**Kick-off: ultra micro digital servo for indoor and small foam aircraft**

We sell model aircraft and spares through our own web shop. Customers need a small position servo for rudder, elevator and ailerons. Most returns in this class come from gear trains broken in a crash, so the owner must be able to renew what breaks without soldering. The plug must not go in backwards. Plan on 100,000 a year, a retail price near 20 dollars and a unit cost under 6 dollars.

What it must fit:
- Airframe pocket 19.9 x 8.5 mm, 16 mm deep below the mounting face, with a slot for the lead at one end.
- Two 1.6 mm screws, 24.5 mm apart, centred on the pocket.
- Output axis 5.5 mm from the pocket's middle, toward the lead slot.
- Our horns: 3.8 mm spline with 20 teeth, held by a 1.4 mm self-tapping screw. The pushrod hole is at 10 mm radius.
- Receiver: three-pole ZH plug, 1.5 mm pitch; pulses of 1 to 2 ms at 3.3 or 5 V.

Targets:
- 4 g class, at most 4.6 g with lead and plug.
- Nothing more than 12.5 mm above the mounting face, horn excluded. Overall length at most 33 mm without the lead.
- At 4.8 V: 0.084 N m stalled and 0.08 s per 60 degrees. Half the stall torque is working load, for seconds at a time.
- 60 degrees of travel each way, and no damage if the horn is forced further.
- Supply 3.1 to 5.5 V; the electronics must survive 6 V.
- A 20 N push down on the shaft, as when an owner presses a horn on or a parcel is dropped.
- Damp flying fields, and 60 °C in a parked car.

We have moulding, a toolroom, small lathes and mills, sheet metal and board assembly in house. Outside suppliers cover castings, sintered and stamped parts, springs, rubber, motors, bearings, fasteners and print.

**Design reasoning**

**Torque and speed in a slot 8.5 mm wide**

The pocket decides most things. I make the case 19.7 x 8.3 mm at its widest, which leaves 0.1 mm a side. With 0.6 mm walls there is 7.1 mm inside. A 7 mm motor would have no play left once the mould's draft is taken off, so the motor is 6 mm across.

I choose a coreless one, 6 x 10.3 mm, rated 0.49 mN m and 0.65 A stalled, 54,000 rpm free. An iron-cored rotor carries laminations as well as wire and starts more slowly, which hurts in a servo that reverses all the time. Bridge and lead add about 0.6 ohm to the motor's 7.4, so the stall current is 4.8 / 8.0 = 0.6 A and the torque 0.45 mN m. If the gears pass 64%, I need 84 / (0.45 x 0.64) = 292 to 1. At 0.08 s per 60 degrees the output turns at 125 rpm and the motor at 36,500, well under its free speed. What remains there, about 0.15 mN m, covers friction.

Four stages would need about 4.1 to 1 each, so a 9-tooth pinion would drive 37 teeth. At module 0.2 that wheel has a pitch diameter of 7.4 mm and doesn't fit. Five stages do: 9 to 39 at module 0.15, 9 to 31 and 10 to 30 at module 0.2, and twice 9 to 23 at module 0.25. The largest wheel is 6.5 mm over its teeth.

In a row, the five centre distances add up to 19.6 mm, more than the 18.5 mm inside. So I fold the train. Gear 1 turns on one steel pin, gears 2 and 4 on a second, and gear 3 runs free on the output's own axis. Motor to output is then 11.6 mm.

**Finding height for the teeth**

The last mesh carries 84 / 2.875 = 29 N at stall, so it needs face width, and width here is height. Wheel faces of 0.6, 0.6, 1.0, 1.8 and 2.8 mm, with gaps and end play, take 8.7 mm. The motor takes 10.3 mm. A board under the motor would lift everything by about 2 mm, so the board lies beside it, 10.2 x 6.2 mm. The gear deck is sunk 2.3 mm below the mounting face for the same reason. The shaft's tip then stands 11.0 mm above that face.

Brass wheels would be stronger. The five wheels hold about 170 mm³, which is 1.4 g in brass against 0.2 g in nylon, and that alone breaks the mass limit. Cutting them also costs far more than moulding at 100,000 a year. So gear 1 is moulded in nylon, and gears 2 to 4 and the output gear in glass-filled nylon, because plain nylon would yield at their teeth when damp. The motor pinion is brass, parted from drawn pinion wire. Its root is only 0.23 mm outside the bore, and it must hold by a press fit.

Past the seats' chamfers, the second pin takes the last mesh 6.0 mm from one support and 1.85 mm from the other. The teeth push with 29 / cos 25° = 32 N, so the moment is 32 x 6.0 x 1.85 / 7.85 = 45 N mm, or about 460 MPa in a 1.0 mm pin. A 0.6 mm pin would see about 2,100 MPa. I buy a hardened 1.0 x 11 pin there. Gear 1 carries little and gets a plain 0.6 x 4.

**Holding and reading the output**

A potentiometer under the deck, on the output axis, reads the horn without gear play in between. A magnetic sensor would last longer but costs more. The potentiometer's 1 mm shaft keys into the output gear by a flat, and one 1 x 3 x 1 ball bearing in the deck carries it. The upper end is a 3.85 mm journal in a plain greased bush. A second ball bearing would be 4 x 7 mm; the roof is about 7.2 mm wide there, so it would leave 0.1 mm of wall, and it costs money I don't have.

A lug on the output gear meets two shoulders in the roof at 90 degrees each way. The potentiometer's track reads 110, so the wiper never leaves it. At stall the lug takes 84 / 2.5 = 34 N on 0.83 mm², about 40 MPa. The roof's shoulders are plain nylon, which yields at 45 damp, so how hard a horn may be forced against them has to be worked out.

A push on the horn must not land in the potentiometer. The output gear sits on gear 3, and gear 3 on the deck, while the potentiometer's shaft keeps 0.2 mm of room above its tip.

**Three mouldings round one deck**

Gears go in from above, motor and potentiometer from below, so I want a middle case with a fixed deck. A two-part case with a loose gear plate would put another joint between the axles and the motor. The top case carries the tabs, with their undersides in the seam, so that the body drops into the pocket. All three are nylon, which flows better than ABS in 0.6 mm walls, with 0.5 degrees of draft.

Both pins are pressed into the deck and also dowel the top case. Four 1 x 17 screws pass up from the bottom cover and reach 3.1 mm into the top case. Crush ribs hold motor and potentiometer, but swelling (0.8% of 6 mm) and heat take about 0.065 of their 0.08 mm grip. A dab of flexible epoxy keeps each from turning, and the bottom cover stands 0.1 mm behind them.

The board carries a small controller rated to 6.5 V and a bridge of four MOSFETs. The controller also reads the supply, against a voltage reference of its own. Five thin wires run to motor and potentiometer in loops, so the board comes out with them on. The three lead wires leave through a 2.14 x 0.72 mm notch at the lower seam, where a rib bites 0.15 mm into the insulation. The ZH plug is keyed.

**Putting it together and changing gears**

The pinion goes on the motor, then motor and potentiometer go in from below and are glued. Bearing and pins are pressed in from above with an anvil behind the potentiometer. Gears are stacked and greased, the output gear goes onto the centred flat, and the top case is pressed on. The wires are soldered, the board pressed into the cover, the cover fitted and the screws driven. Label last.

For a new gear set the owner takes out four screws and pulls off the top case. The gears lift off, and a pin that stays in the top case is pressed back; nothing is unsoldered.

**Check against the memo**

The model that follows still lacks two things named below: a shorter case, and its software, which must limit the stall torque above 4.8 V and yield to a forced horn. They hold up the release.

- Pocket: met when dry, 19.7 x 8.3 mm and 14.9 deep. Damp nylon can swell by 0.8%, which takes 0.16 of the 0.2 mm of play in length, and the mouldings hold only 0.1. Together that is 0.26 mm, so the longest cases miss when damp. The case must become at least 0.06 mm shorter, and a little more for heat. Screw pitch, output position, spline, horn screw and the keyed plug match.
- Height and length: met, 11.0 and 29.4 mm.
- Mass: not shown yet, 4.5 g by calculation. The parts come to 4.3 g, wires and board components to about 0.2 g. That leaves only 0.1 g, so the first servos must be weighed.
- Torque and speed: to be tested. On paper the torque is only just reached, and the 64% is an estimate.
- Strength at working load: to be tested. I estimate root stresses of up to 15 MPa in gear 1's plain nylon and 51 in the glass-filled gears, under their damp yields of 45 and 110.
- Strength at stall, damp: to be tested. I estimate 30 MPa in gear 1's pinion, and 49, 57 and 70 in those of gears 2, 3 and 4. Plain nylon yields at 80 dry but 45 damp. Faces wide enough for 45 would add about 2.1 mm of height and I have 1.5, so gears 2, 3 and 4 are moulded in the output gear's glass-filled nylon, which yields at about 110 MPa damp. It is more brittle and wears its mates faster, so this needs a life test. In the output wheel itself I estimate 102 MPa, so near 110 that it must be stalled damp as a test. At 5.5 V that would become 102 x 5.5 / 4.8 = 117 MPa. So above 4.8 V the software is to limit the bridge's duty to 4.8 V over the supply, which is 87% at 5.5 V and keeps the torque, and the 102 MPa, as they are at 4.8 V.
- Travel: met mechanically, with 90 degrees to the stops each way. The software is to turn a pulse of 1 ms into 60 degrees one way and 2 ms into 60 the other.
- Forced horn: missed with the motor powered, otherwise to be tested. The stops protect the potentiometer, but up to them the force runs back through the gears. Turning the powered motor back takes at least 0.45 x 292 = 131 N mm, so the output wheel's teeth see 102 x 131 / 84 = 159 MPa before friction, too much even for damp glass-filled nylon. The software must lower the current once the potentiometer shows the horn being forced off its command; how far has to be worked out, as the rudder then yields sooner too.
- Supply and signal: 3.1 to 5.5 V, survival at 6 V and pulses at 3.3 and 5 V are to be tested. The electronics have 0.5 V in hand at 6 V, less switching peaks. A stall at 6 V would put 102 x 6 / 4.8 = 128 MPa on the output wheel, so there too the gears depend on the software's limit, 80% at 6 V.
- 20 N push: met on paper. The nearer tab carries 14.5 N at 2.5 mm, about 27 MPa in its 1 mm root, where damp plain nylon yields at 45, and gear 3's upper end sees about 23 MPa against 110.
- Damp and 60 °C: to be tested. The bearing's seat keeps about 0.016 of its 0.05 mm grip. A pin seat at its loose limit can lose all of it, but the pins are captive. There are no seals, only butted seams and grease. Hot nylon also yields sooner, and the output wheel's 102 MPa at stall leaves little room for that, so the torque a hot servo may give is still to be calculated.
- Gear change without soldering: met.
- Cost: not costed; the parts must be priced against the 6 dollars before release. Moulded gears, one ball bearing, a plain bush and a potentiometer serve it.

Two more weak spots. The motor has no heat sensor and turns 0.6² x 7.4 = 2.7 W into heat when stalled, so the controller's software, still to be written, must cut the current after 2 seconds. And the gearbox tools must be tried and corrected to about 0.01 mm on bores, teeth and spacing, much finer than ordinary moulding.

design.py (build123d, millimetres) builds the pieces and their assembly, and ends with product, the parts list, where each made piece names the folder of its shop programs. Its other words: bodies: what moves as one, the first standing still; joins: how the copies of a body hold; joints: a tree, each at 0 in the pose drawn; stops: copies that meet at the end of a range; couples: gears, screws, belts and cables; cables: drawn only; order: each copy with the way it comes from, and how far; show: about six seconds of the product at work; stands: false if it is held, hung or bolted down; mounted: what a wall, door or bench holds; part_of: the larger machine; yearly: how many are made in a year; spec: the ratings, loads, sizes and flows of such a product; drives: what moves each axis; tools: tool points with their payload; tolerances: datums, sizes and fits that matter, by piece. Part 1 of 2:

FILE: design.py
"""Ultra micro digital servo, 4 g: coreless motor, five nylon spur stages, potentiometer feedback."""
import math

from build123d import *


# Mouldings hold 0.1. The gearbox's tools are tried and corrected: lengths between thrust faces and sizes over crush ribs hold 0.03, axis spacing 0.01;
# running bores may be 0.01 larger, and teeth, the journal and pressed seats 0.01 smaller.
# Later lots are gauged to these limits, which leave no pressed seat loose and no running fit tight.
PIN_SEAT_LIMITS, OVERSIZE, UNDERSIZE, AXIS_ZONE = [-0.05, 0.01], [0, 0.07], [-0.07, 0], 0.09

# Case. It is widest at the lower seam; heights in the gearbox count from the upper seam.
CASE_L, CASE_W, CASE_H = 19.7, 8.3, 22.8
LOWER_SEAM, DECK_Z = 6.6, 14.9
MIDDLE_H, TOP_H = DECK_Z - LOWER_SEAM, CASE_H - DECK_Z
CORNER_R, SEAM_BREAK, COVER_STEP = 0.5, 0.08, 0.03
WALL, ROOF_T = 0.6, 0.7
WELL_H, WELL_END_R, DECK_T = 2.3, 3.1, 0.6  # the gear deck is sunk into the middle case, and the first two meshes run in this well
DECK_FOOT = -WELL_H - DECK_T
DRAFT = 0.5
SLOPE = math.tan(math.radians(DRAFT))
DECK_L, DECK_W = CASE_L - 2 * SLOPE * MIDDLE_H, CASE_W - 2 * SLOPE * MIDDLE_H
INSIDE_R = 0.2
FIT, EASE = 0.06, 0.05  # play a side at lips and tongues, and the least break or gap
LEAD_IN, PIN_LEAD_IN = 0.3, 0.15  # chamfers of pockets and lips, and of holes of about 1 mm

# Mounting tabs
TAB_SPAN, TAB_END_R, TAB_T, TAB_ROOT_R = 29.4, 6.3, 1.0, 0.2
TAB_HOLE_D, TAB_HOLE_PITCH = 1.8, 24.5

# Roof; heights are above the upper seam
CROWN_FALL = 0.15
CREASE = [(-10.2, 6.1), (-9.4, 5.65), (-8.2, 5.45), (-5.2, 6.0), (-2.2, 6.65), (0.8, 7.3), (3.0, 7.55), (4.6, 7.1), (6.1, 6.4), (7.6, 6.15), (9.0, 6.35), (10.2, 6.65)]
SHOULDER = [(-10.2, 6.1), (-4.0, 7.1), (3.2, 7.45)]
ROOF_FOOT, SHOULDER_X, SHOULDER_W = 5.0, (-9.66, 3.0), 7.8
CROWN_ROWS = [(ROOF_FOOT, (-9.3, 2.0, 9.65), (6.4, 7.85, 7.85)), (8.0, (-8.9, 2.0, 9.1), (5.7, 7.3, 7.1))]  # height, stations along x, widths
CROWN_FLANK_R = 40
LOFT_X, LOFT_W, LOFT_H = -8.3, (4.5, 5.6), 0.5  # the hollow under the crown
ROOF_EDGE_R = 0.15
PLATE_X, PLATE_NOSE_W, PLATE_W, PLATE_WIDEST_X, PLATE_TOP = -1.5, 4.5, 6.5, 2.4, 8.0
RIB_COUNT, RIB_PITCH, RIB_W, RIB_H, RIB_X = 5, 0.9, 0.45, 0.15, (-1.2, 2.1)
BOSS_D, BOSS_TOP = 5.8, 8.35
LABEL_X, LABEL_L, LABEL_W, LABEL_R, LABEL_T = -5.25, 6.3, 5.0, 0.7, 0.1
LABEL_SEAT, LABEL_ROOM = 7.7, 0.08

# Gear train, 292 to 1, from the motor to the output: (module, pinion teeth, wheel teeth, wheel face, pressure angle, the pinion's shift)
# The faces fill all the height over the motor. With one pair of teeth taking the whole rated torque the roots bear 7, 15, 25, 28 and 35 MPa, stage by stage, and the output wheel's 51;
# at stall twice that. Gear 1's plain nylon yields at 80 dry and 45 damp, the other gears' glass-filled nylon at 170 and 110. As in other nylon servos the gear set is what gives in a crash, and can be changed.
# Contact ratios are 1.30 to 1.38, and over 1.05 with all plays, tolerances and the axles' bending at stall.
STAGES = [(0.15, 9, 39, 0.6, 22.5, 0.4), (0.2, 9, 31, 0.6, 25, 0.3), (0.2, 10, 30, 1.0, 25, 0.25), (0.25, 9, 23, 1.8, 25, 0.25), (0.25, 9, 23, 2.8, 25, 0.4)]
PINION_ADDENDUM, WHEEL_ADDENDUM, ROOT_ROUND = 0.9, 1.1, 0.4  # in modules
BACKLASH, TIP_ROOM, BORE_PLAY, TOOTH_CHAMFER = 0.02, 0.04, 0.02, 0.15
CENTRES = [m * (pinion + wheel) / 2 for m, pinion, wheel, *_ in STAGES]
# Each stack has four lengths between its thrust faces, so its end play is 0.08 to 0.32, and a floating wheel stays clear of the next.
END_PLAY, WHEEL_GAP, LAND_H, FLOOR_GAP = 0.2, 0.35, 0.1, 0.2
LEVELS = [FLOOR_GAP - WELL_H + sum(s[3] + WHEEL_GAP for s in STAGES[:k]) for k in range(5)]  # each wheel's underside
CEILING = LEVELS[4] + STAGES[4][3] + LAND_H + END_PLAY
GATE_R, GATE_COUNT, OUTPUT_GATE_X, DIMPLE_D, OUTPUT_DIMPLE_D = 1.25, 3, -1.6, 0.8, 0.9  # gates lie in dimples under the wheels, off the thrust faces
DIMPLE_H = [0.3, 0.3, 0.5, 0.5, 0.5]  # wheel by wheel; they keep the gates' stubs clear of what turns below
OUTPUT_X = 5.5
PIN_B_X = OUTPUT_X - CENTRES[4]
PIN_A_X = PIN_B_X - CENTRES[1]
MOTOR_X = PIN_A_X - CENTRES[0]
PIN_A_D, PIN_A_L, PIN_A_FOOT = 0.6, 4, -3.1
PIN_B_D, PIN_B_L, PIN_B_FOOT = 1.0, 11, -3.6
SEAT_GRIP = 0.02  # both pins are pressed into the deck and dowel the top case
PIN_A_END_ROOM, PIN_B_END_ROOM, PIN_B_L_TOLERANCE = 0.4, 0.2, 0.05  # the longest pins stay off their sockets' floors, so the top case shuts on its seam
POST_D, PAD_D, PIN_BOSS_D, PIN_RIB_W, PIN_RIB_H = 1.5, 1.7, 2.4, 1.9, 1.3
GEAR_ROOM_R, ROOM_STRAIGHT_X, GEAR_1_ROOM_R, REST_ANGLE = 3.32, 3.9, 3.12, 240

# Output gear
SPLINE_D, SPLINE_ROOT_D, SPLINE_CHAMFER, SHAFT_TIP = 3.8, 3.55, 0.35, 25.9
SPLINE_TEETH, FLUTE_R = 20, 0.25
SPLINE_DISH_D, SPLINE_DISH_H = 2.7, 0.08
HORN_R = 10  # to the pushrod hole at which the torque is rated
HORN_HOLE_D, HORN_HOLE_H = 1.2, 3.4  # pilot of the 1.4 self-tapping horn screw
JOURNAL_D, JOURNAL_PLAY, COLLAR_D = 3.85, 0.03, 5.0
TRAVEL, LUG_ANGLE, LUG_R, LUG_H, LUG_PLAY = 90, 30, 3.05, 1.05, 0.15
KEY_PLAY, KEY_RIB_R, KEY_RIB_PITCH, KEY_GRIP = 0.02, 0.1, 0.44, 0.04  # two crush ribs on the pocket's flat take out its play

# Motor, potentiometer and output bearing
MOTOR_D, MOTOR_L, MOTOR_CAP_L, MOTOR_NOSE_D, MOTOR_NOSE_H = 6, 10.3, 1.3, 2, 0.4
MOTOR_SHAFT_D, MOTOR_SHAFT_L, MOTOR_LUG, MOTOR_LUG_Y = 0.6, 1.75, (0.8, 0.5, 0.4), 1.2
KNURL_D, KNURL_L = 0.63, 1.15
MOTOR_CAP_D, COIL_D, COIL_T, COIL_TOP, COMMUTATOR_T, SHAFT_TAIL = 5.8, 5.1, 0.3, -1.0, 0.5, 0.8
PINION_L, PINION_BORE, PINION_CHAMFER = 1.0, 0.6, 0.1
POT_D, POT_H, POT_TAB_W, POT_TAB_REACH, POT_TAB_T = 6.2, 2.6, 4.0, 4.3, 0.8
POT_SHAFT_D, POT_SHAFT_TOP, POT_FLAT, POT_FLAT_L, POT_SHAFT_CHAMFER = 1.0, 6.7, 0.25, 2.0, 0.08
POT_PIN_X, POT_PIN_PITCH, POT_PIN, WIPER_D = -3.7, 1.3, (0.3, 0.6, 1.0), 4.8
# The output's one ball bearing sits in the deck; above, its greased journal runs in the ring boss, which is too small for a second
BEARING_D, BEARING_H, BEARING_INNER_D, BEARING_OUTER_D = 3, 1, 1.7, 2.4
BEARING_TOP = LEVELS[1] - FLOOR_GAP
BEARING_GRIP = 0.05  # the seat stays tight when the nylon is damp and warm
POCKET_PLAY, MOTOR_POCKET_H, SPIGOT_PLAY = 0.06, 4.0, 0.02
CRUSH_R, CRUSH_W, CRUSH_GRIP = 0.3, 0.4, 0.04  # crush ribs: round ones grip motor and potentiometer, flat ones the board
BACKING_PLAY, MOTOR_PAD_X, MOTOR_PAD_W, FINGER_X, FINGER_Y, FINGER_R = 0.1, -3.7, 1.2, 7.5, 1.3, 0.15  # the bottom cover backs motor and potentiometer
MOTOR_END, POT_BACK = DECK_Z + DECK_FOOT - MOTOR_L, DECK_Z + DECK_FOOT - POT_H

# Case screws: two in open corners under the label, two in closed counterbores at the lead end
SCREW_D, SCREW_L, SCREW_THREAD_L, SCREW_PITCH, HEAD_D, HEAD_H = 1.0, 17, 4.5, 0.32, 1.7, 0.7
SCREW_SEAT, CORNER_RECESS = 1.0, 2.1
OPEN_SCREWS = [(-8.85, side * 3.15) for side in (-1, 1)]
SUNK_SCREWS = [(8.55, side * 2.85) for side in (-1, 1)]
SCREWS = OPEN_SCREWS + SUNK_SCREWS
CLEAR_D, PILOT_D, PILOT_H, COUNTERBORE_D, COLUMN_R = 1.15, 0.8, 3.8, 1.85, 1.05

# Lips, tongues and board
LIP_T, LIP_H, END_LIP_L, SIDE_LIPS = 0.5, 1.7, 2.0, [(-5.5, 2.4), (3.55, 0.7)]  # x and length; the lips enter before the pins do
TONGUE_L, TONGUE_T, GUIDE_L, GUIDE_T, GUIDE_TOP, GUIDE_CHAMFER, LEDGE_W = 3.0, 0.65, 0.7, 0.35, 6.0, 0.25, 0.7
BOARD_L, BOARD_W, BOARD_T, BOARD_R, BOARD_X, BOARD_Z = 10.2, 6.2, 0.8, 0.5, 2.3, 1.9
BOARD_TOP, BOARD_PLAY = BOARD_Z + BOARD_T, 0.1
BOARD_STOP_W, BOARD_RAMP_H = 1.2, 1.5
LEAD_PADS = [(6.3, y) for y in (-1.2, 0, 1.2)]  # ground, plus, signal
POT_PADS = [(4.5, y) for y in (-POT_PIN_PITCH, 0, POT_PIN_PITCH)]  # ground, wiper, reference
MOTOR_PADS = [(-1.5, 0), (0.45, 0)]
PAD_HOLE_D = 0.5
VOLTS, MOTOR_OHMS, POT_OHMS, STALL_TORQUE = 4.8, 7.4, 5000, 0.084

# Lead and plug
LEAD_D, NOTCH_PLAY, LEAD_BEND_R = 0.7, 0.02, 2.5
PINCH_H, PINCH_W = 0.15, 0.3  # a rib in the notch bites the insulation
WIRE_D, WIRE_BEND_R, LOOP_Z, MOTOR_WIRE_AT, MOTOR_LOOP_Z = 0.3, 0.95, (4.8, 7.8), (-3.3, 1.9), 6.5  # the inner wires lie in loops, so the board comes out with them on
LEAD_Z = LOWER_SEAM + (LEAD_D + NOTCH_PLAY) / 2
LEAD_PATH = [(17, 7.1, -0.05), (26, 5.0, -0.25), (39, 2.0, -0.15)]  # x, z and fall
PLUG_PITCH, PLUG_L, PLUG_W, PLUG_H, PLUG_CRIMP, PLUG_X = 1.5, 4.5, 6.0, 2.6, 1.2, 48
PLUG_NOSE_W, PLUG_FLANGE, PLUG_KEY, PLUG_WINDOW, PLUG_MOUTH, PLUG_ENTRY = 5.0, 0.8, (3.5, 0.5, 0.4), (1.4, 0.8, 0.4), 0.7, (1.1, 1.3)

LOW = (Align.CENTER, Align.CENTER, Align.MIN)
HIGH = (Align.CENTER, Align.CENTER, Align.MAX)
CUT = Mode.SUBTRACT


def level(z):
    return Plane.XY.offset(z)


def polar(r, degrees):
    return r * math.cos(math.radians(degrees)), r * math.sin(math.radians(degrees))


def gear_radii(stage, wheel=False):
    """Root and tip radius of a stage's pinion or wheel."""
    module, pinion_teeth, wheel_teeth, _, _, shift = STAGES[stage]
    middle, own, mate = (wheel_teeth / 2 - shift, WHEEL_ADDENDUM, PINION_ADDENDUM) if wheel else (pinion_teeth / 2 + shift, PINION_ADDENDUM, WHEEL_ADDENDUM)
    return module * (middle - mate) - TIP_ROOM, module * (middle + own)


def gear_outline(module, teeth, pressure_angle, shift, root_r, tip_r, first_tooth):
    """Involute teeth with round roots; one tooth points along the angle first_tooth."""
    alpha = math.radians(pressure_angle)
    base_r, foot_r = module * teeth / 2 * math.cos(alpha), root_r + ROOT_ROUND * module
    start_r = base_r if base_r > foot_r + 0.1 * module else foot_r

    def half_tooth(r):
        roll = math.acos(base_r / max(r, base_r))
        return math.degrees((math.pi / 2 + 2 * shift * math.tan(alpha) - BACKLASH / module / 2) / teeth + math.tan(alpha) - alpha - math.tan(roll) + roll)

    step = 360 / teeth
    flank = [start_r + (tip_r - start_r) * share for share in (0, 0.15, 0.35, 0.65, 1)]
    with BuildLine(mode=Mode.PRIVATE) as tooth:
        for side in (-1, 1):
            points = [polar(r, side * half_tooth(r)) for r in flank]
            ThreePointArc(*points[:3])
            ThreePointArc(*points[2:])
            if start_r > foot_r:
                Line(*[polar(r, side * half_tooth(r)) for r in (foot_r, start_r)])
        ThreePointArc(*[polar(tip_r, side * half_tooth(tip_r)) for side in (-1, 0, 1)])
        ThreePointArc(polar(foot_r, half_tooth(foot_r)), polar(root_r, step / 2), polar(foot_r, step - half_tooth(foot_r)))
    with BuildSketch(mode=Mode.PRIVATE) as outline:
        make_face([edge.rotate(Axis.Z, first_tooth + k * step) for k in range(teeth) for edge in tooth.edges()])
    return outline.sketch


def pinion_outline(stage, toward):
    """A tooth points toward its wheel."""
    module, teeth, _, _, angle, shift = STAGES[stage]
    return gear_outline(module, teeth, angle, shift, *gear_radii(stage), toward)


def wheel_outline(stage, toward):
    """A gap faces its pinion."""
    module, _, teeth, _, angle, shift = STAGES[stage]
    return gear_outline(module, teeth, angle, -shift, *gear_radii(stage, wheel=True), toward + 180 / teeth)


def end_chamfer(r, z, size):
    """What a chamfer takes off teeth of tip radius r, whose ends look up at z."""
    with BuildPart(mode=Mode.PRIVATE) as p:
        with BuildSketch(Plane.XZ):
            Polygon((r - size, z), (r + size, z - 2 * size), (r + size, z), align=None)
        revolve(axis=Axis.Z)
    return p.part


def sector(r, degrees):
    """A sector about +x."""
    with BuildSketch(mode=Mode.PRIVATE) as s:
        with BuildLine():
            Polyline(polar(r, -degrees / 2), (0, 0), polar(r, degrees / 2))
            ThreePointArc(polar(r, -degrees / 2), (r, 0), polar(r, degrees / 2))
        make_face()
    return s.sketch


def trapezium(xs, widths, radius):
    with BuildSketch(mode=Mode.PRIVATE) as s:
        Polygon((xs[0], -widths[0] / 2), (xs[1], -widths[1] / 2), (xs[1], widths[1] / 2), (xs[0], widths[0] / 2), align=None)
        fillet(s.vertices(), radius)
    return s.sketch


def above(points):
    """The side view of all that lies above a curve through the points."""
    with BuildSketch(Plane.XZ, mode=Mode.PRIVATE) as s:
        with BuildLine():
            ThreePointArc(*points) if len(points) == 3 else Spline(*points)
            Polyline(points[0], (points[0][0], 2 * TOP_H), (points[-1][0], 2 * TOP_H), points[-1])
        make_face()
    return s.sketch


def columns(screws, radius, size=None):
    """Round screw columns, filled out into the case's corners."""
    size = size or 4 * radius
    with BuildSketch(mode=Mode.PRIVATE) as s:
        for x, y in screws:
            with Locations((x + math.copysign(size / 2 - radius, x), y + math.copysign(size / 2 - radius, y))):
                RectangleRounded(size, size, radius)
    return s.sketch


def room_outline(length, width, round_r=GEAR_ROOM_R):
    """The inside of the top and middle cases: round about the output axis, with columns at the motor end."""
    half_w, end_x = width / 2 - WALL, WALL - length / 2
    cut_out = columns(OPEN_SCREWS, COLUMN_R)
    with BuildSketch(mode=Mode.PRIVATE) as s:
        Polygon((end_x, -half_w), (ROOM_STRAIGHT_X, -half_w), (OUTPUT_X, -round_r / 2), (OUTPUT_X, round_r / 2), (ROOM_STRAIGHT_X, half_w), (end_x, half_w), align=None)
        with Locations((OUTPUT_X, 0)):
            Circle(round_r)
        add(cut_out, mode=CUT)
        fillet(s.vertices().group_by(Axis.X)[0] + s.vertices().filter_by(lambda v: abs(v.Y) > half_w - FIT and v.X < 0), INSIDE_R)
    return s.sketch


def drafted(sketch, z, height):
    """The sketch drawn up (or down) from z, narrowing by the mould's draft."""
    with BuildPart(mode=Mode.PRIVATE) as p:
        extrude(level(z) * sketch, abs(height), dir=(0, 0, math.copysign(1, height)))
        draft([f for f in p.faces() if abs(f.normal_at().Z) < 0.5], level(z), math.copysign(DRAFT, height))
    return p.part


def bore(d, depth, chamfer_size, draft=0):
    """A cored hole from z = 0 upward, with a lead-in at its mouth."""
    with BuildPart(mode=Mode.PRIVATE) as p:
        with BuildSketch(Plane.XZ):
            Polygon((0, 0), (d / 2 + chamfer_size, 0), (d / 2, chamfer_size), (d / 2 - depth * math.tan(math.radians(draft)), depth), (0, depth), align=None)
        revolve(axis=Axis.Z)
    return p.part


def downward(x, y, z):
    return Location((x, y, z), (180, 0, 0))


def crown():
    """The arched top of the roof: narrow under the label, with leaning sides."""
    with BuildPart(mode=Mode.PRIVATE) as p:
        for z, xs, widths in CROWN_ROWS:
            with BuildSketch(level(z)) as row:
                Polygon(*[(x, -w / 2) for x, w in zip(xs, widths)], *[(x, w / 2) for x, w in zip(xs, widths)][::-1], align=None)
                fillet(row.vertices().group_by(Axis.X)[1], CROWN_FLANK_R)
                fillet(row.vertices().group_by(Axis.X)[0] + row.vertices().group_by(Axis.X)[-1], CORNER_R)
        loft(ruled=True)
        extrude(above([(-CASE_L / 2, TOP_H - CROWN_FALL), (0, TOP_H), (CASE_L / 2, TOP_H - CROWN_FALL)]), CASE_W, both=True, mode=CUT)
        fillet(p.faces().sort_by(Axis.Z)[-1].edges(), ROOF_EDGE_R)
    return p.part


def shoulder():
    """The sloping step round the label end of the crown."""
    with BuildPart(mode=Mode.PRIVATE) as p:
        add(drafted(trapezium(SHOULDER_X, (SHOULDER_W, SHOULDER_W), CORNER_R), ROOF_FOOT, TOP_H - ROOF_FOOT))
        extrude(above(SHOULDER), CASE_W, both=True, mode=CUT)
        fillet(p.faces().sort_by(Axis.Z)[-1].edges(), ROOF_EDGE_R)
    return p.part


def tabs():
    """Both mounting tabs, as one plate in the upper seam."""
    with BuildPart(mode=Mode.PRIVATE) as p:
        with BuildSketch() as plan:
            SlotOverall(TAB_SPAN, 2 * TAB_END_R)
            Rectangle(2 * TAB_SPAN, DECK_W, mode=Mode.INTERSECT)
            fillet(plan.vertices().filter_by(lambda v: abs(v.Y) > 1), CORNER_R)
        extrude(amount=TAB_T, taper=DRAFT)
        fillet(p.edges().group_by(Axis.Z)[-1], ROOF_EDGE_R)
        with GridLocations(TAB_HOLE_PITCH, 0, 2, 1):
            Cylinder(TAB_HOLE_D / 2, TAB_T, align=LOW, mode=CUT)
        # blends into the end walls
        root_x = DECK_L / 2 - (TAB_T + 2 * TAB_ROOT_R) * SLOPE
        with BuildSketch(Plane.XZ):
            with Locations((0, TAB_T)):
                Rectangle(2 * (root_x + TAB_ROOT_R), TAB_ROOT_R, align=(Align.CENTER, Align.MIN))
            with Locations((0, TAB_T + TAB_ROOT_R)), GridLocations(2 * (root_x + TAB_ROOT_R), 0, 2, 1):
                Circle(TAB_ROOT_R, mode=CUT)
        extrude(amount=DECK_W / 2 - CORNER_R, both=True)
    return p.part


def make_top_case():
    """Origin: the middle of the upper seam."""
    loft_top = CEILING + LOFT_H
    with BuildPart(mode=Mode.PRIVATE) as room:
        add(drafted(room_outline(DECK_L, DECK_W), 0, CEILING))
        extrude(above([(x, z - ROOF_T) for x, z in SHOULDER]), CASE_W, both=True, mode=CUT)
        add(drafted(trapezium((LOFT_X, PIN_B_X - PIN_BOSS_D / 2), LOFT_W, CORNER_R), ROOF_FOOT, loft_top - ROOF_FOOT))
        # the post on pin A comes down beside gear 4 to the seam, where it is gear 1's upper thrust face; a bulkhead ties it to both walls
        with Locations((PIN_A_X, 0)):
            Cone(POST_D / 2, POST_D / 2 + loft_top * SLOPE, loft_top, align=LOW, mode=CUT)
        with BuildSketch(level(WALL)):
            with Locations((PIN_A_X, 0)):
                Rectangle(WALL, CASE_W)
        extrude(amount=loft_top, taper=-DRAFT, mode=CUT)
    with BuildPart() as p:
        # walls up to the wavy crease, then shoulder, crown and tabs
        with BuildSketch():
            RectangleRounded(DECK_L, DECK_W, CORNER_R)
        extrude(amount=TOP_H, taper=DRAFT)
        extrude(above(CREASE), CASE_W, both=True, mode=CUT)
        add(shoulder())
        add(crown())
        add(tabs())
        # drop-shaped plate with its ribs, ring boss and label seat
        with BuildSketch(level(TOP_H - WALL)):
            with BuildLine():
                for side in (-1, 1):
                    Line((OUTPUT_X, side * PLATE_W / 2), (PLATE_WIDEST_X, side * PLATE_W / 2))
                    TangentArc((PLATE_WIDEST_X, side * PLATE_W / 2), (PLATE_X, side * PLATE_NOSE_W / 2), tangent=(-1, 0))
                Line((PLATE_X, -PLATE_NOSE_W / 2), (PLATE_X, PLATE_NOSE_W / 2))
                ThreePointArc((OUTPUT_X, -PLATE_W / 2), (OUTPUT_X + PLATE_W / 2, 0), (OUTPUT_X, PLATE_W / 2))
            make_face()
        extrude(amount=PLATE_TOP - TOP_H + WALL, dir=(0, 0, 1))
        with BuildSketch(*[Plane.XZ.offset((k - (RIB_COUNT - 1) / 2) * RIB_PITCH) for k in range(RIB_COUNT)]):
            Polygon((RIB_X[0], PLATE_TOP), (RIB_X[1], PLATE_TOP), (RIB_X[1] - RIB_W, PLATE_TOP + RIB_H / 2), (RIB_X[0], PLATE_TOP + RIB_H), align=None)
        extrude(amount=RIB_W / 2, both=True)
        with Locations((OUTPUT_X, 0, PLATE_TOP)):
            Cylinder(BOSS_D / 2, BOSS_TOP - PLATE_TOP, align=LOW)
        fillet(p.edges().group_by(Axis.Z)[-1], ROOF_EDGE_R)
        with BuildSketch(level(LABEL_SEAT)):
            with Locations((LABEL_X, 0)):
                RectangleRounded(LABEL_L + 2 * LABEL_ROOM, LABEL_W + 2 * LABEL_ROOM, LABEL_R + LABEL_ROOM)
        extrude(amount=BOSS_TOP - LABEL_SEAT, mode=CUT)
        # gear room, the lug's track with its two stops, the output's bush, pin sockets and screw pilots
        add(room.part, mode=CUT)
        extrude(Pos(OUTPUT_X, 0, CEILING) * sector(LUG_R + LUG_PLAY, 2 * TRAVEL + LUG_ANGLE), LUG_H, mode=CUT)
        with Locations((OUTPUT_X, 0, CEILING)):
            add(bore(JOURNAL_D + JOURNAL_PLAY, BOSS_TOP - CEILING, PIN_LEAD_IN), mode=CUT)
        for x, d, mouth, floor in ((PIN_A_X, PIN_A_D, 0, PIN_A_FOOT + PIN_A_L + PIN_A_END_ROOM), (PIN_B_X, PIN_B_D, CEILING, PIN_B_FOOT + PIN_B_L + PIN_B_END_ROOM)):
            with Locations((x, 0, mouth)):
                add(bore(d - SEAT_GRIP, floor - mouth, PIN_LEAD_IN), mode=CUT)
        with Locations(*SCREWS):
            add(bore(PILOT_D, PILOT_H, PIN_LEAD_IN), mode=CUT)
    return p.part


def tongues():
    """Ribs on the middle case's side walls, which run on down to the board."""
    foot, root = BOARD_TOP + BOARD_PLAY - DECK_Z, DECK_FOOT + DECK_T / 2
    face_y, back_y = CASE_W / 2 - WALL - COVER_STEP - FIT, CASE_W / 2 - WALL / 2
    tip_y, lean = face_y + (foot + MIDDLE_H) * SLOPE, (root - foot) * SLOPE
    with BuildPart(mode=Mode.PRIVATE) as p:
        with BuildSketch(Plane.YZ):
            Polygon((tip_y - TONGUE_T, foot), (tip_y - LEAD_IN, foot), (tip_y + 2 * LEAD_IN * SLOPE, foot + 2 * LEAD_IN), (face_y, -MIDDLE_H), (back_y, -MIDDLE_H), (back_y, root), (tip_y - TONGUE_T - lean, root), align=None)
            mirror(about=Plane.YZ)
        extrude(amount=TONGUE_L, both=True)
        with BuildSketch(Plane.XZ):
            Polygon((-TONGUE_L / 2, foot), (TONGUE_L / 2, foot), (TONGUE_L / 2 + lean, root), (-TONGUE_L / 2 - lean, root), align=None)
        extrude(amount=CASE_W, both=True, mode=Mode.INTERSECT)
    return p.part


def lip(length):
    """It stands on the deck against the well's wall, which is y = 0, and reaches up into the top case with a lead-in."""
    lean = (WELL_H + LIP_H) * SLOPE
    with BuildPart(mode=Mode.PRIVATE) as p:
        with BuildSketch(Plane.YZ):
            Polygon((WALL / 2, -WELL_H), (WALL / 2, 0), (-FIT, 0), (-FIT - (LIP_H - LEAD_IN) * SLOPE, LIP_H - LEAD_IN), (-LEAD_IN, LIP_H), (lean - FIT - LIP_T, LIP_H), (-FIT - LIP_T, -WELL_H), align=None)
        extrude(amount=length / 2, both=True)
        draft(p.faces().filter_by(Axis.X), level(-WELL_H), DRAFT)
    return p.part


def crush_ribs(d, depth, count, first_angle):
    """Round ribs with pointed ends, in a pocket that opens downward from z = 0 and takes a body of diameter d."""
    with BuildPart(mode=Mode.PRIVATE) as p:
        with PolarLocations(d / 2 - CRUSH_GRIP + CRUSH_R, count, first_angle):
            Cylinder(CRUSH_R, depth - 3 * LEAD_IN, align=HIGH)
            with Locations((0, 0, 3 * LEAD_IN - depth)):
                Cone(CRUSH_R / 3, CRUSH_R, 2 * LEAD_IN, align=HIGH)
    return p.part


def pocket_walls():
    """What hangs under the deck: the pockets for motor and potentiometer, and the rib that seats both pins."""
    motor_r, pot_r = MOTOR_D / 2 + POCKET_PLAY, POT_D / 2 + POCKET_PLAY
    with BuildPart(mode=Mode.PRIVATE) as p:
        for x, r, way, depth, reach, nose_w in ((MOTOR_X, motor_r, 1, MOTOR_POCKET_H, motor_r + WALL, motor_r), (OUTPUT_X, pot_r, -1, POT_H, pot_r, POT_TAB_W + 2 * WALL)):
            with BuildSketch(mode=Mode.PRIVATE) as plan:
                nose = x + way * reach
                Polygon(*[(-way * CASE_L / 2, -CASE_W / 2), (x + way * r / 3, -CASE_W / 2), (nose, -nose_w / 2), (nose, nose_w / 2), (x + way * r / 3, CASE_W / 2), (-way * CASE_L / 2, CASE_W / 2)][::way], align=None)
            add(drafted(plan.sketch, DECK_FOOT, -depth))
        with BuildSketch(level(DECK_FOOT - POT_H)):
            with Locations((OUTPUT_X, 0)):
                Rectangle(POT_TAB_REACH + 1, POT_TAB_W + 2 * POCKET_PLAY, align=(Align.MAX, Align.CENTER))
        extrude(amount=POT_H - PIN_RIB_H, mode=CUT)
        with BuildSketch(level(DECK_FOOT)):
            Rectangle(CASE_L / 2, PIN_RIB_W)
        extrude(amount=-PIN_RIB_H)
        with Locations((MOTOR_X, 0, DECK_FOOT - MOTOR_POCKET_H)):
            add(bore(2 * (motor_r + MOTOR_POCKET_H * SLOPE), MOTOR_POCKET_H, LEAD_IN, DRAFT), mode=CUT)
        with Locations((OUTPUT_X, 0, DECK_FOOT - POT_H)):
            add(bore(2 * pot_r, POT_H, LEAD_IN), mode=CUT)
    return p.part


def make_middle_case():
    """Origin: the middle of the upper seam."""
    seat_d, bearing_boss_r = BEARING_D - BEARING_GRIP, BEARING_D / 2 + WALL
    with BuildPart(mode=Mode.PRIVATE) as room:
        add(drafted(room_outline(CASE_L, CASE_W, POT_D / 2 + POCKET_PLAY + MIDDLE_H * SLOPE), -MIDDLE_H, MIDDLE_H + DECK_FOOT))
        add(pocket_walls(), mode=CUT)
    with BuildPart() as p:
        with BuildSketch(level(-MIDDLE_H)):
            RectangleRounded(CASE_L, CASE_W, CORNER_R + MIDDLE_H * SLOPE)
        extrude(amount=MIDDLE_H, taper=DRAFT)
        chamfer(p.edges().group_by(Axis.Z)[0] + p.edges().group_by(Axis.Z)[-1], SEAM_BREAK)
        add(room.part, mode=CUT)
        with Locations((MOTOR_X, 0, DECK_FOOT)):
            add(crush_ribs(MOTOR_D, MOTOR_POCKET_H, 4, 45))
        with Locations((OUTPUT_X, 0, DECK_FOOT)):
            add(crush_ribs(POT_D, POT_H, 3, 0))
        # notch for the lead, with the rib that pinches it on the cover's rim
        with Locations((CASE_L / 2, 0, -MIDDLE_H)):
            Box(6 * WALL, 3 * LEAD_D + 2 * NOTCH_PLAY, LEAD_D + NOTCH_PLAY, align=LOW, mode=CUT)
        with Locations((CASE_L / 2 - WALL / 2, 0, LEAD_D - PINCH_H - MIDDLE_H)):
            Box(PINCH_W, 4 * LEAD_D, 2 * PINCH_H, align=LOW)
        # two tongues pilot the bottom cover and keep the board on its ledges
        add(tongues())
        # the gear well, its relief under gear 3, and five lips that pilot the top case
        add(drafted(room_outline(DECK_L, DECK_W, WELL_END_R), 0, -WELL_H), mode=CUT)
        with Locations((OUTPUT_X, 0)):
            Cylinder(GEAR_ROOM_R, FLOOR_GAP - LEVELS[2], align=HIGH, mode=CUT)
        with Locations(Location((WALL - DECK_L / 2, 0), 90)):
            add(lip(END_LIP_L))
        for x, length in SIDE_LIPS:
            with Locations((x, 0)), PolarLocations(0, 2), Locations((0, DECK_W / 2 - WALL)):
                add(lip(length))
        # pin B's boss is tied to the bearing's
        with BuildSketch(level(-WELL_H)):
            with Locations((OUTPUT_X, 0)):
                Circle(bearing_boss_r)
                Rectangle(CENTRES[4], 2 * WALL, align=(Align.MAX, Align.CENTER))
            with Locations((PIN_B_X, 0)):
                Circle(PIN_BOSS_D / 2)
            with Locations((PIN_A_X, 0)):
                Circle(GEAR_1_ROOM_R, mode=CUT)
        extrude(amount=WELL_H + BEARING_TOP)
        # thrust pads under gears 1 and 2, and the arc that gear 3 rests on, which is open toward gear 2
        with Locations((PIN_A_X, 0, LEVELS[0]), (PIN_B_X, 0, LEVELS[1])):
            Cylinder(PAD_D / 2, FLOOR_GAP, align=HIGH)
        with BuildSketch(level(BEARING_TOP)):
            with Locations((OUTPUT_X, 0)):
                add(sector(bearing_boss_r, REST_ANGLE))
                Circle(seat_d / 2 + PIN_LEAD_IN, mode=CUT)
        extrude(amount=LEVELS[2] - BEARING_TOP)
        # seats for bearing, pins and the motor's nose, and the screw holes
        with Locations(downward(OUTPUT_X, 0, BEARING_TOP)):
            add(bore(seat_d, BEARING_H, PIN_LEAD_IN), mode=CUT)
            Cylinder(BEARING_OUTER_D / 2, BEARING_TOP - DECK_FOOT, align=LOW, mode=CUT)
        for x, d, mouth, foot in ((PIN_A_X, PIN_A_D, LEVELS[0], PIN_A_FOOT), (PIN_B_X, PIN_B_D, LEVELS[1], PIN_B_FOOT)):
            with Locations(downward(x, 0, mouth)):
                add(bore(d - SEAT_GRIP, mouth - foot, PIN_LEAD_IN), mode=CUT)
        with Locations((MOTOR_X, 0, DECK_FOOT)):
            add(bore(MOTOR_NOSE_D + SPIGOT_PLAY, DECK_T, PIN_LEAD_IN), mode=CUT)
        with Locations(*[(x, y, -MIDDLE_H) for x, y in SCREWS]):
            add(bore(CLEAR_D, MIDDLE_H, 2 * EASE), mode=CUT)
    return p.part


def board_seat(wall_y):
    """Ribs on the bottom cover's side walls, which stand at wall_y: guides for the tongues, and the board's ledges, end stops and crush ribs."""
    guide_x, stop_x = (TONGUE_L + GUIDE_L) / 2 - BOARD_TOP * SLOPE + FIT, BOARD_X - BOARD_L / 2 - BOARD_PLAY
    with BuildPart(mode=Mode.PRIVATE) as p:
        with BuildSketch():
            with GridLocations(2 * guide_x, 2 * wall_y, 2, 2):
                Rectangle(GUIDE_L, 2 * GUIDE_T)
        extrude(amount=GUIDE_TOP, taper=DRAFT)
        chamfer(p.edges().group_by(Axis.Z)[-1], GUIDE_CHAMFER)
        with GridLocations(guide_x, 2 * wall_y, 3, 2):
            Box(GUIDE_L, 2 * LEDGE_W, BOARD_Z, align=LOW)
        with Locations((stop_x - GUIDE_L / 2, 0)), GridLocations(0, 2 * wall_y, 1, 2):
            Box(GUIDE_L, 2 * BOARD_STOP_W, BOARD_TOP + LEAD_IN, align=LOW)
        chamfer(p.edges().filter_by_position(Axis.Z, BOARD_TOP + LEAD_IN - EASE, BOARD_TOP + LEAD_IN + EASE).filter_by(Axis.Y).group_by(Axis.X)[-1], LEAD_IN)
        grip_y = BOARD_W / 2 - CRUSH_GRIP
        with BuildSketch(Plane.YZ.offset(-guide_x), Plane.YZ.offset(OUTPUT_X)):
            Polygon((wall_y + EASE, 0), (wall_y + EASE, BOARD_TOP + BOARD_RAMP_H), (grip_y, BOARD_TOP), (grip_y, 0), align=None)
            mirror(about=Plane.YZ)
        extrude(amount=CRUSH_W / 2, both=True)
    return p.part


def fingers():
    """From the bottom cover's rim they go up into the middle case's round end, behind the potentiometer. Origin: the floor on the output axis."""
    with BuildSketch(mode=Mode.PRIVATE) as plan:
        Circle(POT_D / 2 + POCKET_PLAY)
        with Locations((FINGER_X + FIT - OUTPUT_X, FINGER_Y + FIT)):
            Rectangle(POT_D, POT_D, align=(Align.MIN, Align.MIN), mode=Mode.INTERSECT)
        fillet(plan.vertices(), FINGER_R)
    with BuildPart(mode=Mode.PRIVATE) as p:
        add(drafted(plan.sketch, LOWER_SEAM, POT_BACK - BACKING_PLAY - LOWER_SEAM))
        mirror(about=Plane.XZ)
    return p.part


def make_bottom_cover():
    """Origin: the middle of its underside."""
    length, width = CASE_L - 2 * COVER_STEP, CASE_W - 2 * COVER_STEP
    recess_r, motor_rest = CORNER_RECESS - CASE_W / 2 + OPEN_SCREWS[1][1], MOTOR_END - BACKING_PLAY
    with BuildSketch() as outside:
        RectangleRounded(length, width, CORNER_R + MIDDLE_H * SLOPE)
    with BuildSketch() as inside:
        Rectangle(length - 2 * WALL, width - 2 * WALL)
    with BuildPart(mode=Mode.PRIVATE) as room:
        add(drafted(inside.sketch, LOWER_SEAM, WALL - LOWER_SEAM))
        fillet(room.edges().group_by(Axis.Z)[0], INSIDE_R)
        for screw_at in OPEN_SCREWS:
            add(drafted(columns([screw_at], COLUMN_R), 0, LOWER_SEAM), mode=CUT)
        # the columns at the lead end stop the board and carry the fingers
        for side in (-1, 1):
            add(drafted(columns([(FINGER_X + FINGER_R, side * (FINGER_Y + FINGER_R))], FINGER_R, CASE_W / 2), 0, LOWER_SEAM), mode=CUT)
        # the motor's end cap stands over the steps above the open screws and over a pad; the board lies on the other two steps
        extrude(columns(OPEN_SCREWS, recess_r + WALL), motor_rest, mode=CUT)
        with Locations((MOTOR_PAD_X, 0)):
            Box(WALL, MOTOR_PAD_W, motor_rest, align=LOW, mode=CUT)
        extrude(columns(SUNK_SCREWS, COUNTERBORE_D / 2 + WALL), BOARD_Z, mode=CUT)
        add(board_seat(width / 2 - WALL), mode=CUT)
    with BuildPart() as p:
        add(drafted(outside.sketch, LOWER_SEAM, -LOWER_SEAM))
        fillet(p.edges().group_by(Axis.Z)[0], ROOF_EDGE_R)
        add(room.part, mode=CUT)
        with Locations((OUTPUT_X, 0)):
            add(fingers())
        extrude(columns(OPEN_SCREWS, recess_r), SCREW_SEAT, mode=CUT)
        with Locations(*SUNK_SCREWS):
            Cylinder(COUNTERBORE_D / 2, SCREW_SEAT, align=LOW, mode=CUT)
        with Locations(*SCREWS):
            Cylinder(CLEAR_D / 2, LOWER_SEAM, align=LOW, mode=CUT)
    return p.part


def compound_gear(stage, axle_d, top, wheel_toward, pinion_toward):
    """The wheel of one stage under the pinion of the next, which ends in a moulded thrust land. Origin: the wheel's underside."""
    face, height = STAGES[stage][3], top - LEVELS[stage]
    root_r, tip_r = gear_radii(stage + 1)
    with BuildPart() as p:
        extrude(level(face) * pinion_outline(stage + 1, pinion_toward), height - LAND_H - face)
        add(end_chamfer(tip_r, height - LAND_H, TOOTH_CHAMFER), mode=CUT)
        Cylinder(root_r - EASE / 2, height, align=LOW)
        extrude(wheel_outline(stage, wheel_toward), face)
        with PolarLocations(GATE_R, GATE_COUNT):
            Cylinder(DIMPLE_D / 2, DIMPLE_H[stage], align=LOW, mode=CUT)
        add(bore(axle_d + BORE_PLAY, height, PIN_LEAD_IN), mode=CUT)
    return p.part


def make_gear_1():  # between the deck's pad and the top case's post
    return compound_gear(0, PIN_A_D, -END_PLAY, 180, 0)


def make_gear_2():
    return compound_gear(1, PIN_B_D, LEVELS[3], 180, 0)


def make_gear_3():
    return compound_gear(2, POT_SHAFT_D, LEVELS[4], 180, 180)


def make_gear_4():
    return compound_gear(3, PIN_B_D, CEILING - END_PLAY, 0, 0)


def make_output_gear():
    """Origin: the wheel's underside."""
    face, journal_top, tip = STAGES[4][3], BOSS_TOP - LEVELS[4], SHAFT_TIP - DECK_Z - LEVELS[4]
    with BuildPart() as p:
        # spline for the horn, with its lead-in
        with BuildSketch(level(journal_top)):
            Circle(SPLINE_D / 2)
            with PolarLocations(SPLINE_ROOT_D / 2 + FLUTE_R, SPLINE_TEETH):
                Circle(FLUTE_R, mode=CUT)
        extrude(amount=tip - journal_top)
        add(end_chamfer(SPLINE_D / 2, tip, SPLINE_CHAMFER), mode=CUT)
        # journal, wheel, thrust collar, stop lug and the gate's dimple
        Cylinder(JOURNAL_D / 2, journal_top, align=LOW)
        extrude(wheel_outline(4, 180), face)
        Cylinder(COLLAR_D / 2, face + LAND_H, align=LOW)
        extrude(level(face) * sector(LUG_R, LUG_ANGLE), LUG_H)
        with Locations((OUTPUT_GATE_X, 0)):
            Cylinder(OUTPUT_DIMPLE_D / 2, DIMPLE_H[4], align=LOW, mode=CUT)
        with Locations(downward(0, 0, tip)):
            Cylinder(SPLINE_DISH_D / 2, SPLINE_DISH_H, align=LOW, mode=CUT)
            add(bore(HORN_HOLE_D, HORN_HOLE_H, PIN_LEAD_IN), mode=CUT)
        # the pocket on the potentiometer's shaft: round at its mouth, keyed above, and deep enough that a push on the horn goes by gear 3 to the deck
        pocket_r, shaft_top = (POT_SHAFT_D + KEY_PLAY) / 2, POT_SHAFT_TOP - LEVELS[4]
        flat_x, key_z = POT_SHAFT_D / 2 - POT_FLAT, shaft_top - POT_FLAT_L + END_PLAY
        add(bore(2 * pocket_r, key_z, PIN_LEAD_IN), mode=CUT)
        with BuildSketch(level(key_z)):
            Circle(pocket_r)
            with Locations((flat_x + KEY_PLAY, 0)):
                Rectangle(POT_SHAFT_D, POT_SHAFT_D, align=(Align.MIN, Align.CENTER), mode=CUT)
            with Locations((flat_x - KEY_GRIP + KEY_RIB_R, 0)), GridLocations(0, KEY_RIB_PITCH, 1, 2):
                Circle(KEY_RIB_R, mode=CUT)
        extrude(amount=POT_FLAT_L, mode=CUT)
        with Locations((0, 0, key_z)):
            Cone(pocket_r, flat_x - 2 * KEY_GRIP, POT_FLAT, align=LOW, mode=CUT)
    return p.part


def make_pinion():
    with BuildPart() as p:
        extrude(pinion_outline(0, 0), PINION_L)
        add(end_chamfer(gear_radii(0)[1], PINION_L, PINION_CHAMFER), mode=CUT)
        Cylinder(PINION_BORE / 2, PINION_L, align=LOW, mode=CUT)
    return p.part


def make_label():
    with BuildPart() as p:
        with BuildSketch():
            RectangleRounded(LABEL_L, LABEL_W, LABEL_R)
        extrude(amount=LABEL_T)
    return p.part


def make_board():
    with BuildPart() as p:
        with BuildSketch():
            RectangleRounded(BOARD_L, BOARD_W, BOARD_R)
            with Locations(*[(x - BOARD_X, y) for x, y in LEAD_PADS + POT_PADS + MOTOR_PADS]):
                Circle(PAD_HOLE_D / 2, mode=CUT)
        extrude(amount=BOARD_T)
    return p.part


def make_motor():
    """Can, magnet, end cap and two solder lugs. Origin: the front face."""
    with BuildPart() as p:
        Cylinder(MOTOR_D / 2, MOTOR_L - MOTOR_CAP_L, align=HIGH)
        chamfer(p.edges().group_by(Axis.Z)[-1], LEAD_IN)
        Cylinder(MOTOR_CAP_D / 2, MOTOR_L, align=HIGH)
        Cylinder(MOTOR_NOSE_D / 2, MOTOR_NOSE_H, align=LOW)
        with Locations(*[(0, side * MOTOR_LUG_Y, -MOTOR_L) for side in (-1, 1)]):
            Box(*MOTOR_LUG, align=HIGH)
        add(rotor_body(EASE / 2), mode=CUT)
    return p.part


def rotor_body(room=0):
    """Shaft, commutator disc and the cup of wire that turns round the magnet. The shaft's knurl is drawn at its crests"""
    gap, shaft_r, disc_z = 4 * room, MOTOR_SHAFT_D / 2 + room, MOTOR_CAP_L - MOTOR_L
    outer_r, inner_r, tail_z = COIL_D / 2 + gap, COIL_D / 2 - COIL_T - gap, disc_z - SHAFT_TAIL - room
    with BuildPart(mode=Mode.PRIVATE) as p:
        with BuildSketch(Plane.XZ):
            Polygon((0, tail_z), (shaft_r, tail_z), (shaft_r, disc_z - gap), (outer_r, disc_z - gap), (outer_r, COIL_TOP + gap), (inner_r, COIL_TOP + gap),
                    (inner_r, disc_z + COMMUTATOR_T + gap), (shaft_r, disc_z + COMMUTATOR_T + gap), (shaft_r, MOTOR_SHAFT_L - KNURL_L), (KNURL_D / 2, MOTOR_SHAFT_L - KNURL_L),
                    (KNURL_D / 2, MOTOR_SHAFT_L - EASE), (shaft_r - EASE, MOTOR_SHAFT_L), (0, MOTOR_SHAFT_L), align=None)
        revolve(axis=Axis.Z)
    return p.part


def make_motor_rotor():
    return rotor_body()


def make_potentiometer():
    """Round body with a terminal tab that keys it. Origin: its top face."""
    with BuildPart() as p:
        Cylinder(POT_D / 2, POT_H, align=HIGH)
        chamfer(p.edges().group_by(Axis.Z)[-1], LEAD_IN)
        with Locations((0, 0, -POT_H)):
            Box(POT_TAB_REACH, POT_TAB_W, POT_TAB_T, align=(Align.MAX, Align.CENTER, Align.MIN))
        with Locations((POT_PIN_X, 0, -POT_H)), GridLocations(0, POT_PIN_PITCH, 1, 3):
            Box(*POT_PIN, align=HIGH)
        Cylinder((POT_SHAFT_D + EASE) / 2, POT_H - WALL, align=HIGH, mode=CUT)
        with Locations((0, 0, -POT_H / 2)):
            Cylinder(POT_D / 2 - WALL, POT_TAB_T + 2 * EASE, mode=CUT)
    return p.part


def make_potentiometer_shaft():
    """Shaft with its flat and the wiper's disc."""
    top = POT_SHAFT_TOP - DECK_FOOT
    with BuildPart() as p:
        with Locations((0, 0, top)):
            Cylinder(POT_SHAFT_D / 2, top + POT_H - WALL - EASE, align=HIGH)
        chamfer(p.edges().group_by(Axis.Z)[-1], POT_SHAFT_CHAMFER)
        with Locations((POT_SHAFT_D - POT_FLAT, 0, top)):
            Box(POT_SHAFT_D, POT_SHAFT_D, POT_FLAT_L, align=HIGH, mode=CUT)
        with Locations((0, 0, -POT_H / 2)):
            Cylinder(WIPER_D / 2, POT_TAB_T)
    return p.part


def ring(inner_d, outer_d):
    with BuildPart() as p:
        with BuildSketch():
            Circle(outer_d / 2)
            Circle(inner_d / 2, mode=CUT)
        extrude(amount=BEARING_H)
    return p.part


def make_bearing_outer():
    return ring(BEARING_INNER_D + 2 * EASE, BEARING_D)


def make_bearing_inner():  # a push fit on the shaft
    return ring(POT_SHAFT_D, BEARING_INNER_D)


def pin(d, length):
    with BuildPart() as p:
        Cylinder(d / 2, length, align=LOW)
        chamfer(p.edges().filter_by(GeomType.CIRCLE), d / 12)
    return p.part


def make_pin_a():
    return pin(PIN_A_D, PIN_A_L)


def make_pin_b():
    return pin(PIN_B_D, PIN_B_L)


def make_case_screw():
    """Thread-forming: 3.1 of it grips in the top case, whose nylon also locks it. Origin: under the head."""
    with BuildPart() as p:
        Cylinder(HEAD_D / 2, HEAD_H, align=LOW)
        fillet(p.edges().group_by(Axis.Z)[-1], HEAD_H / 2)
        Cylinder(SCREW_D / 2, SCREW_L, align=HIGH)
        chamfer(p.edges().group_by(Axis.Z)[0], SCREW_D / 4)
        with Locations((0, 0, HEAD_H)), PolarLocations(0, 2, angular_range=180):
            Box(SCREW_D, SCREW_D / 4, HEAD_H * 0.6, align=HIGH, mode=CUT)
    return p.part

def make_plug():
    """Keyed housing with three crimped sockets. Origin: the floor under its wire end."""
    with BuildPart() as p:
        Box(PLUG_L, PLUG_NOSE_W, PLUG_H, align=(Align.MIN, Align.CENTER, Align.MIN))
        chamfer(p.edges().group_by(Axis.X)[-1], LEAD_IN)
        Box(PLUG_FLANGE, PLUG_W, PLUG_H, align=(Align.MIN, Align.CENTER, Align.MIN))
        with Locations((0, 0, PLUG_H)), GridLocations(0, PLUG_NOSE_W - PLUG_KEY[1], 1, 2):
            Box(*PLUG_KEY, align=(Align.MIN, Align.CENTER, Align.MIN))
        with Locations((PLUG_L / 2, 0, PLUG_H)), GridLocations(0, PLUG_PITCH, 1, 3):
            Box(*PLUG_WINDOW, align=HIGH, mode=CUT)
        with Locations(Plane.YZ.offset(PLUG_L)), Locations((0, PLUG_H / 2)), GridLocations(PLUG_PITCH, 0, 3, 1):
            Box(PLUG_MOUTH, PLUG_MOUTH, PLUG_L / 2, align=HIGH, mode=CUT)
        with Locations(Plane.YZ), Locations((0, PLUG_H / 2)), GridLocations(PLUG_PITCH, 0, 3, 1):
            Box(*PLUG_ENTRY, PLUG_CRIMP, align=LOW, mode=CUT)
    return p.part


if __name__ == "__main__":
    screw = make_case_screw()
    assembly = Compound(children=[
        Location((0, 0, DECK_Z)) * make_middle_case(),  # Middle case-1
        Location((0, 0, DECK_Z)) * make_top_case(),  # Top case-1
        Location((0, 0, 0)) * make_bottom_cover(),  # Bottom cover-1
        Location((MOTOR_X, 0, DECK_Z + DECK_FOOT)) * make_motor(),  # Motor-1
        Location((MOTOR_X, 0, DECK_Z + DECK_FOOT)) * make_motor_rotor(),  # Motor rotor-1
        Location((MOTOR_X, 0, DECK_Z + LEVELS[0] - END_PLAY / 2)) * make_pinion(),  # Motor pinion-1
        Location((OUTPUT_X, 0, DECK_Z + DECK_FOOT)) * make_potentiometer(),  # Potentiometer-1
        Location((OUTPUT_X, 0, DECK_Z + DECK_FOOT)) * make_potentiometer_shaft(),  # Potentiometer shaft-1
        Location((OUTPUT_X, 0, DECK_Z + BEARING_TOP - BEARING_H)) * make_bearing_outer(),  # Bearing outer ring-1
        Location((OUTPUT_X, 0, DECK_Z + BEARING_TOP - BEARING_H)) * make_bearing_inner(),  # Bearing inner ring-1
        Location((PIN_A_X, 0, DECK_Z + PIN_A_FOOT)) * make_pin_a(),  # Gear pin A-1
        Location((PIN_B_X, 0, DECK_Z + PIN_B_FOOT)) * make_pin_b(),  # Gear pin B-1
        Location((PIN_A_X, 0, DECK_Z + LEVELS[0])) * make_gear_1(),  # First gear-1
        Location((PIN_B_X, 0, DECK_Z + LEVELS[1])) * make_gear_2(),  # Second gear-1
        Location((OUTPUT_X, 0, DECK_Z + LEVELS[2])) * make_gear_3(),  # Third gear-1
        Location((PIN_B_X, 0, DECK_Z + LEVELS[3])) * make_gear_4(),  # Fourth gear-1
        Location((OUTPUT_X, 0, DECK_Z + LEVELS[4])) * make_output_gear(),  # Output gear-1
        Location((BOARD_X, 0, BOARD_Z)) * make_board(),  # Control board-1
        Location((LABEL_X, 0, DECK_Z + LABEL_SEAT)) * make_label(),  # Label-1
        *[downward(x, y, SCREW_SEAT) * screw for x, y in SCREWS],  # Case screw
        Location((PLUG_X, 0, 0)) * make_plug(),  # Plug-1
    ])


def axis_at(name, body, x, z, **more):
    return {"name": name, "type": "hinge", "on": "case", "moves": body, "at": [x, 0, DECK_Z + z], "axis": [0, 0, 1], **more}


def mesh(stage, pinion_joint, wheel_joint, pinion_copy, wheel_copy):
    return {"follows": pinion_joint, "drive": wheel_joint, "ratio": -STAGES[stage][2] / STAGES[stage][1], "between": [pinion_copy, wheel_copy]}


def gauge(x, z, limits, **more):
    return {"at": [x, 0, z], "size": limits, **more}


def wire(d, colour, *stations):
    return {"d": d, "finish": f"{colour} plastic", "through": [["case", list(at), list(way)] for at, way in stations]}


def lead_wire(side, pad, colour):
    """From its pad up to the notch, then drooping to the plug."""
    return wire(LEAD_D, colour, ((*pad, BOARD_TOP), UP), ((*pad, LEAD_Z - LEAD_BEND_R), UP), ((pad[0] + LEAD_BEND_R, side * LEAD_D, LEAD_Z), OUT), ((CASE_L / 2 + WALL, side * LEAD_D, LEAD_Z), OUT),
                *[((x, side * LEAD_D, z), (1, 0, fall)) for x, z, fall in LEAD_PATH], *[((x, side * PLUG_PITCH, PLUG_H / 2), OUT) for x in (PLUG_X - 0.5, PLUG_X + PLUG_CRIMP)])


def potentiometer_wire(pad, colour):
    """From its terminal down, up and down again into the board."""
    x, y, (low, high), r = OUTPUT_X + POT_PIN_X, pad[1], LOOP_Z, WIRE_BEND_R
    return wire(WIRE_D, colour, ((x, y, POT_END), DOWN), ((x, y, low), DOWN), ((x + r, y, low - r), OUT), ((x + 2 * r, y, low), UP), ((x + 2 * r, y, high), UP),
                ((x + 3 * r, y, high + r), OUT), ((x + 4 * r, y, high), DOWN), ((*pad, BOARD_TOP + r), DOWN), ((*pad, BOARD_TOP), DOWN))


def motor_wire(side, pad, colour):
    """From its lug along the motor's end, up beside the can, and over into the board."""
    z, r = MOTOR_END - MOTOR_LUG[2] / 2, WIRE_BEND_R
    x, y = MOTOR_WIRE_AT[0], side * MOTOR_WIRE_AT[1]
    return wire(WIRE_D, colour, ((MOTOR_X + MOTOR_LUG[0] / 2, side * MOTOR_LUG_Y, z), (2, side, 0)), ((x - r, y, z), OUT), ((x, y, z + r), UP), ((x, y, MOTOR_LOOP_Z), UP),
                (((x + pad[0]) / 2, (y + pad[1]) / 2, MOTOR_LOOP_Z + r), (pad[0] - x, pad[1] - y, 0)), ((*pad, MOTOR_LOOP_Z), DOWN), ((*pad, BOARD_TOP), DOWN))


UP, DOWN, OUT = (0, 0, 1), (0, 0, -1), (1, 0, 0)
POT_END = POT_BACK - POT_PIN[2]
MOTOR = "coreless DC motor 6 x 10.3, 4.8 V 0.65 A stalled, 0.49 mN m, 54000 rpm, 0.6 shaft with knurled end"
POT = "rotary potentiometer 6.2 mm, 5 kilohm linear, 220 degrees, hardened 1 mm shaft with flat"
BEARING = "ball bearing 681, 1 x 3 x 1"

product = {
    "name": "Ultra micro digital servo",
    "yearly": 100000,
    "pieces": {
        # ABS won't fill walls of 0.6, so the three case parts are black nylon
        "Top case": {"folder": "top_case", "material": "PA6", "finish": "black plastic"},
        "Middle case": {"folder": "middle_case", "material": "PA6", "finish": "black plastic"},
        "Bottom cover": {"folder": "bottom_cover", "material": "PA6", "finish": "black plastic"},
        "Motor pinion": {"folder": "motor_pinion", "material": "brass C360", "finish": "brass"},  # from drawn pinion wire, as no hob is so fine
        "First gear": {"folder": "first_gear", "material": "PA6", "finish": "white plastic"},
        # Damp, plain nylon would yield at stall in the pinions of these three
        "Second gear": {"folder": "second_gear", "material": "PA6-GF30", "finish": "white plastic"},
        "Third gear": {"folder": "third_gear", "material": "PA6-GF30", "finish": "white plastic"},
        "Fourth gear": {"folder": "fourth_gear", "material": "PA6-GF30", "finish": "white plastic"},
        # Plain nylon would yield at the output wheel's teeth, its key and its lug
        "Output gear": {"folder": "output_gear", "material": "PA6-GF30", "finish": "white plastic"},
        "Control board": {"folder": "control_board", "material": "FR4", "finish": "green plastic"},
        "Label": {"folder": "label", "material": "PET", "finish": "#5c5d61 plastic"},
        "Motor": {"bought": MOTOR, "material": "steel", "finish": "nickel", "grams": 1.05},
        "Motor rotor": {"bought": MOTOR, "material": "copper", "finish": "copper", "grams": 0.2},
        "Potentiometer": {"bought": POT, "material": "PBT-GF30", "finish": "#c9772e plastic", "grams": 0.25},
        "Potentiometer shaft": {"bought": POT, "material": "stainless steel 420", "finish": "steel", "grams": 0.1},
        "Bearing outer ring": {"bought": BEARING, "material": "bearing steel 100Cr6", "finish": "steel", "grams": 0.02},
        "Bearing inner ring": {"bought": BEARING, "material": "bearing steel 100Cr6", "finish": "steel", "grams": 0.01},
        "Gear pin A": {"bought": f"ISO2338 {PIN_A_D}x{PIN_A_L}"},
        "Gear pin B": {"bought": f"hardened and ground steel shaft {PIN_B_D:g} h4 x {PIN_B_L}, length +-{PIN_B_L_TOLERANCE}, 60 HRC", "material": "bearing steel 100Cr6", "finish": "steel", "grams": 0.07},
        "Case screw": {"bought": "self-tapping pan head screw 1 x 17, cross recess, nickel plated", "material": "steel", "finish": "nickel", "grams": 0.11,
                       "threads": [{"male": True, "d": SCREW_D, "pitch": -SCREW_PITCH, "from": [0, 0, SCREW_THREAD_L - SCREW_L], "to": [0, 0, -SCREW_L]}]},
        "Plug": {"bought": "supply and signal plug JST ZHR-3, 1.5 mm pitch, three crimp contacts, 4.8 V DC 1 A", "material": "PA6", "finish": "white plastic", "grams": 0.1},
    },
    "bodies": {
        "case": ["Middle case-1"],
        "output": ["Output gear-1", "Potentiometer shaft-1", "Bearing inner ring-1"],
        "fourth gear": ["Fourth gear-1"],
        "third gear": ["Third gear-1"],
        "second gear": ["Second gear-1"],
        "first gear": ["First gear-1"],
        "rotor": ["Motor rotor-1", "Motor pinion-1"],
    },
    "joins": [
        ["Motor pinion-1", "Motor rotor-1", "press"],  # on the knurl
        ["Motor-1", "Middle case-1", "press"],  # these two between crush ribs, with the bottom cover behind them
        ["Potentiometer-1", "Middle case-1", "press"],
        ["Motor-1", "Middle case-1", "glue"],  # a dab of flexible epoxy at each pocket's mouth keeps both from turning when the nylon swells
        ["Potentiometer-1", "Middle case-1", "glue"],
        ["Bearing outer ring-1", "Middle case-1", "press"],
        *[[f"Gear pin {name}-1", case, "press"] for name in "AB" for case in ("Middle case-1", "Top case-1")],
        ["Control board-1", "Bottom cover-1", "press"],  # between crush ribs
        ["Label-1", "Top case-1", "glue"],
    ],
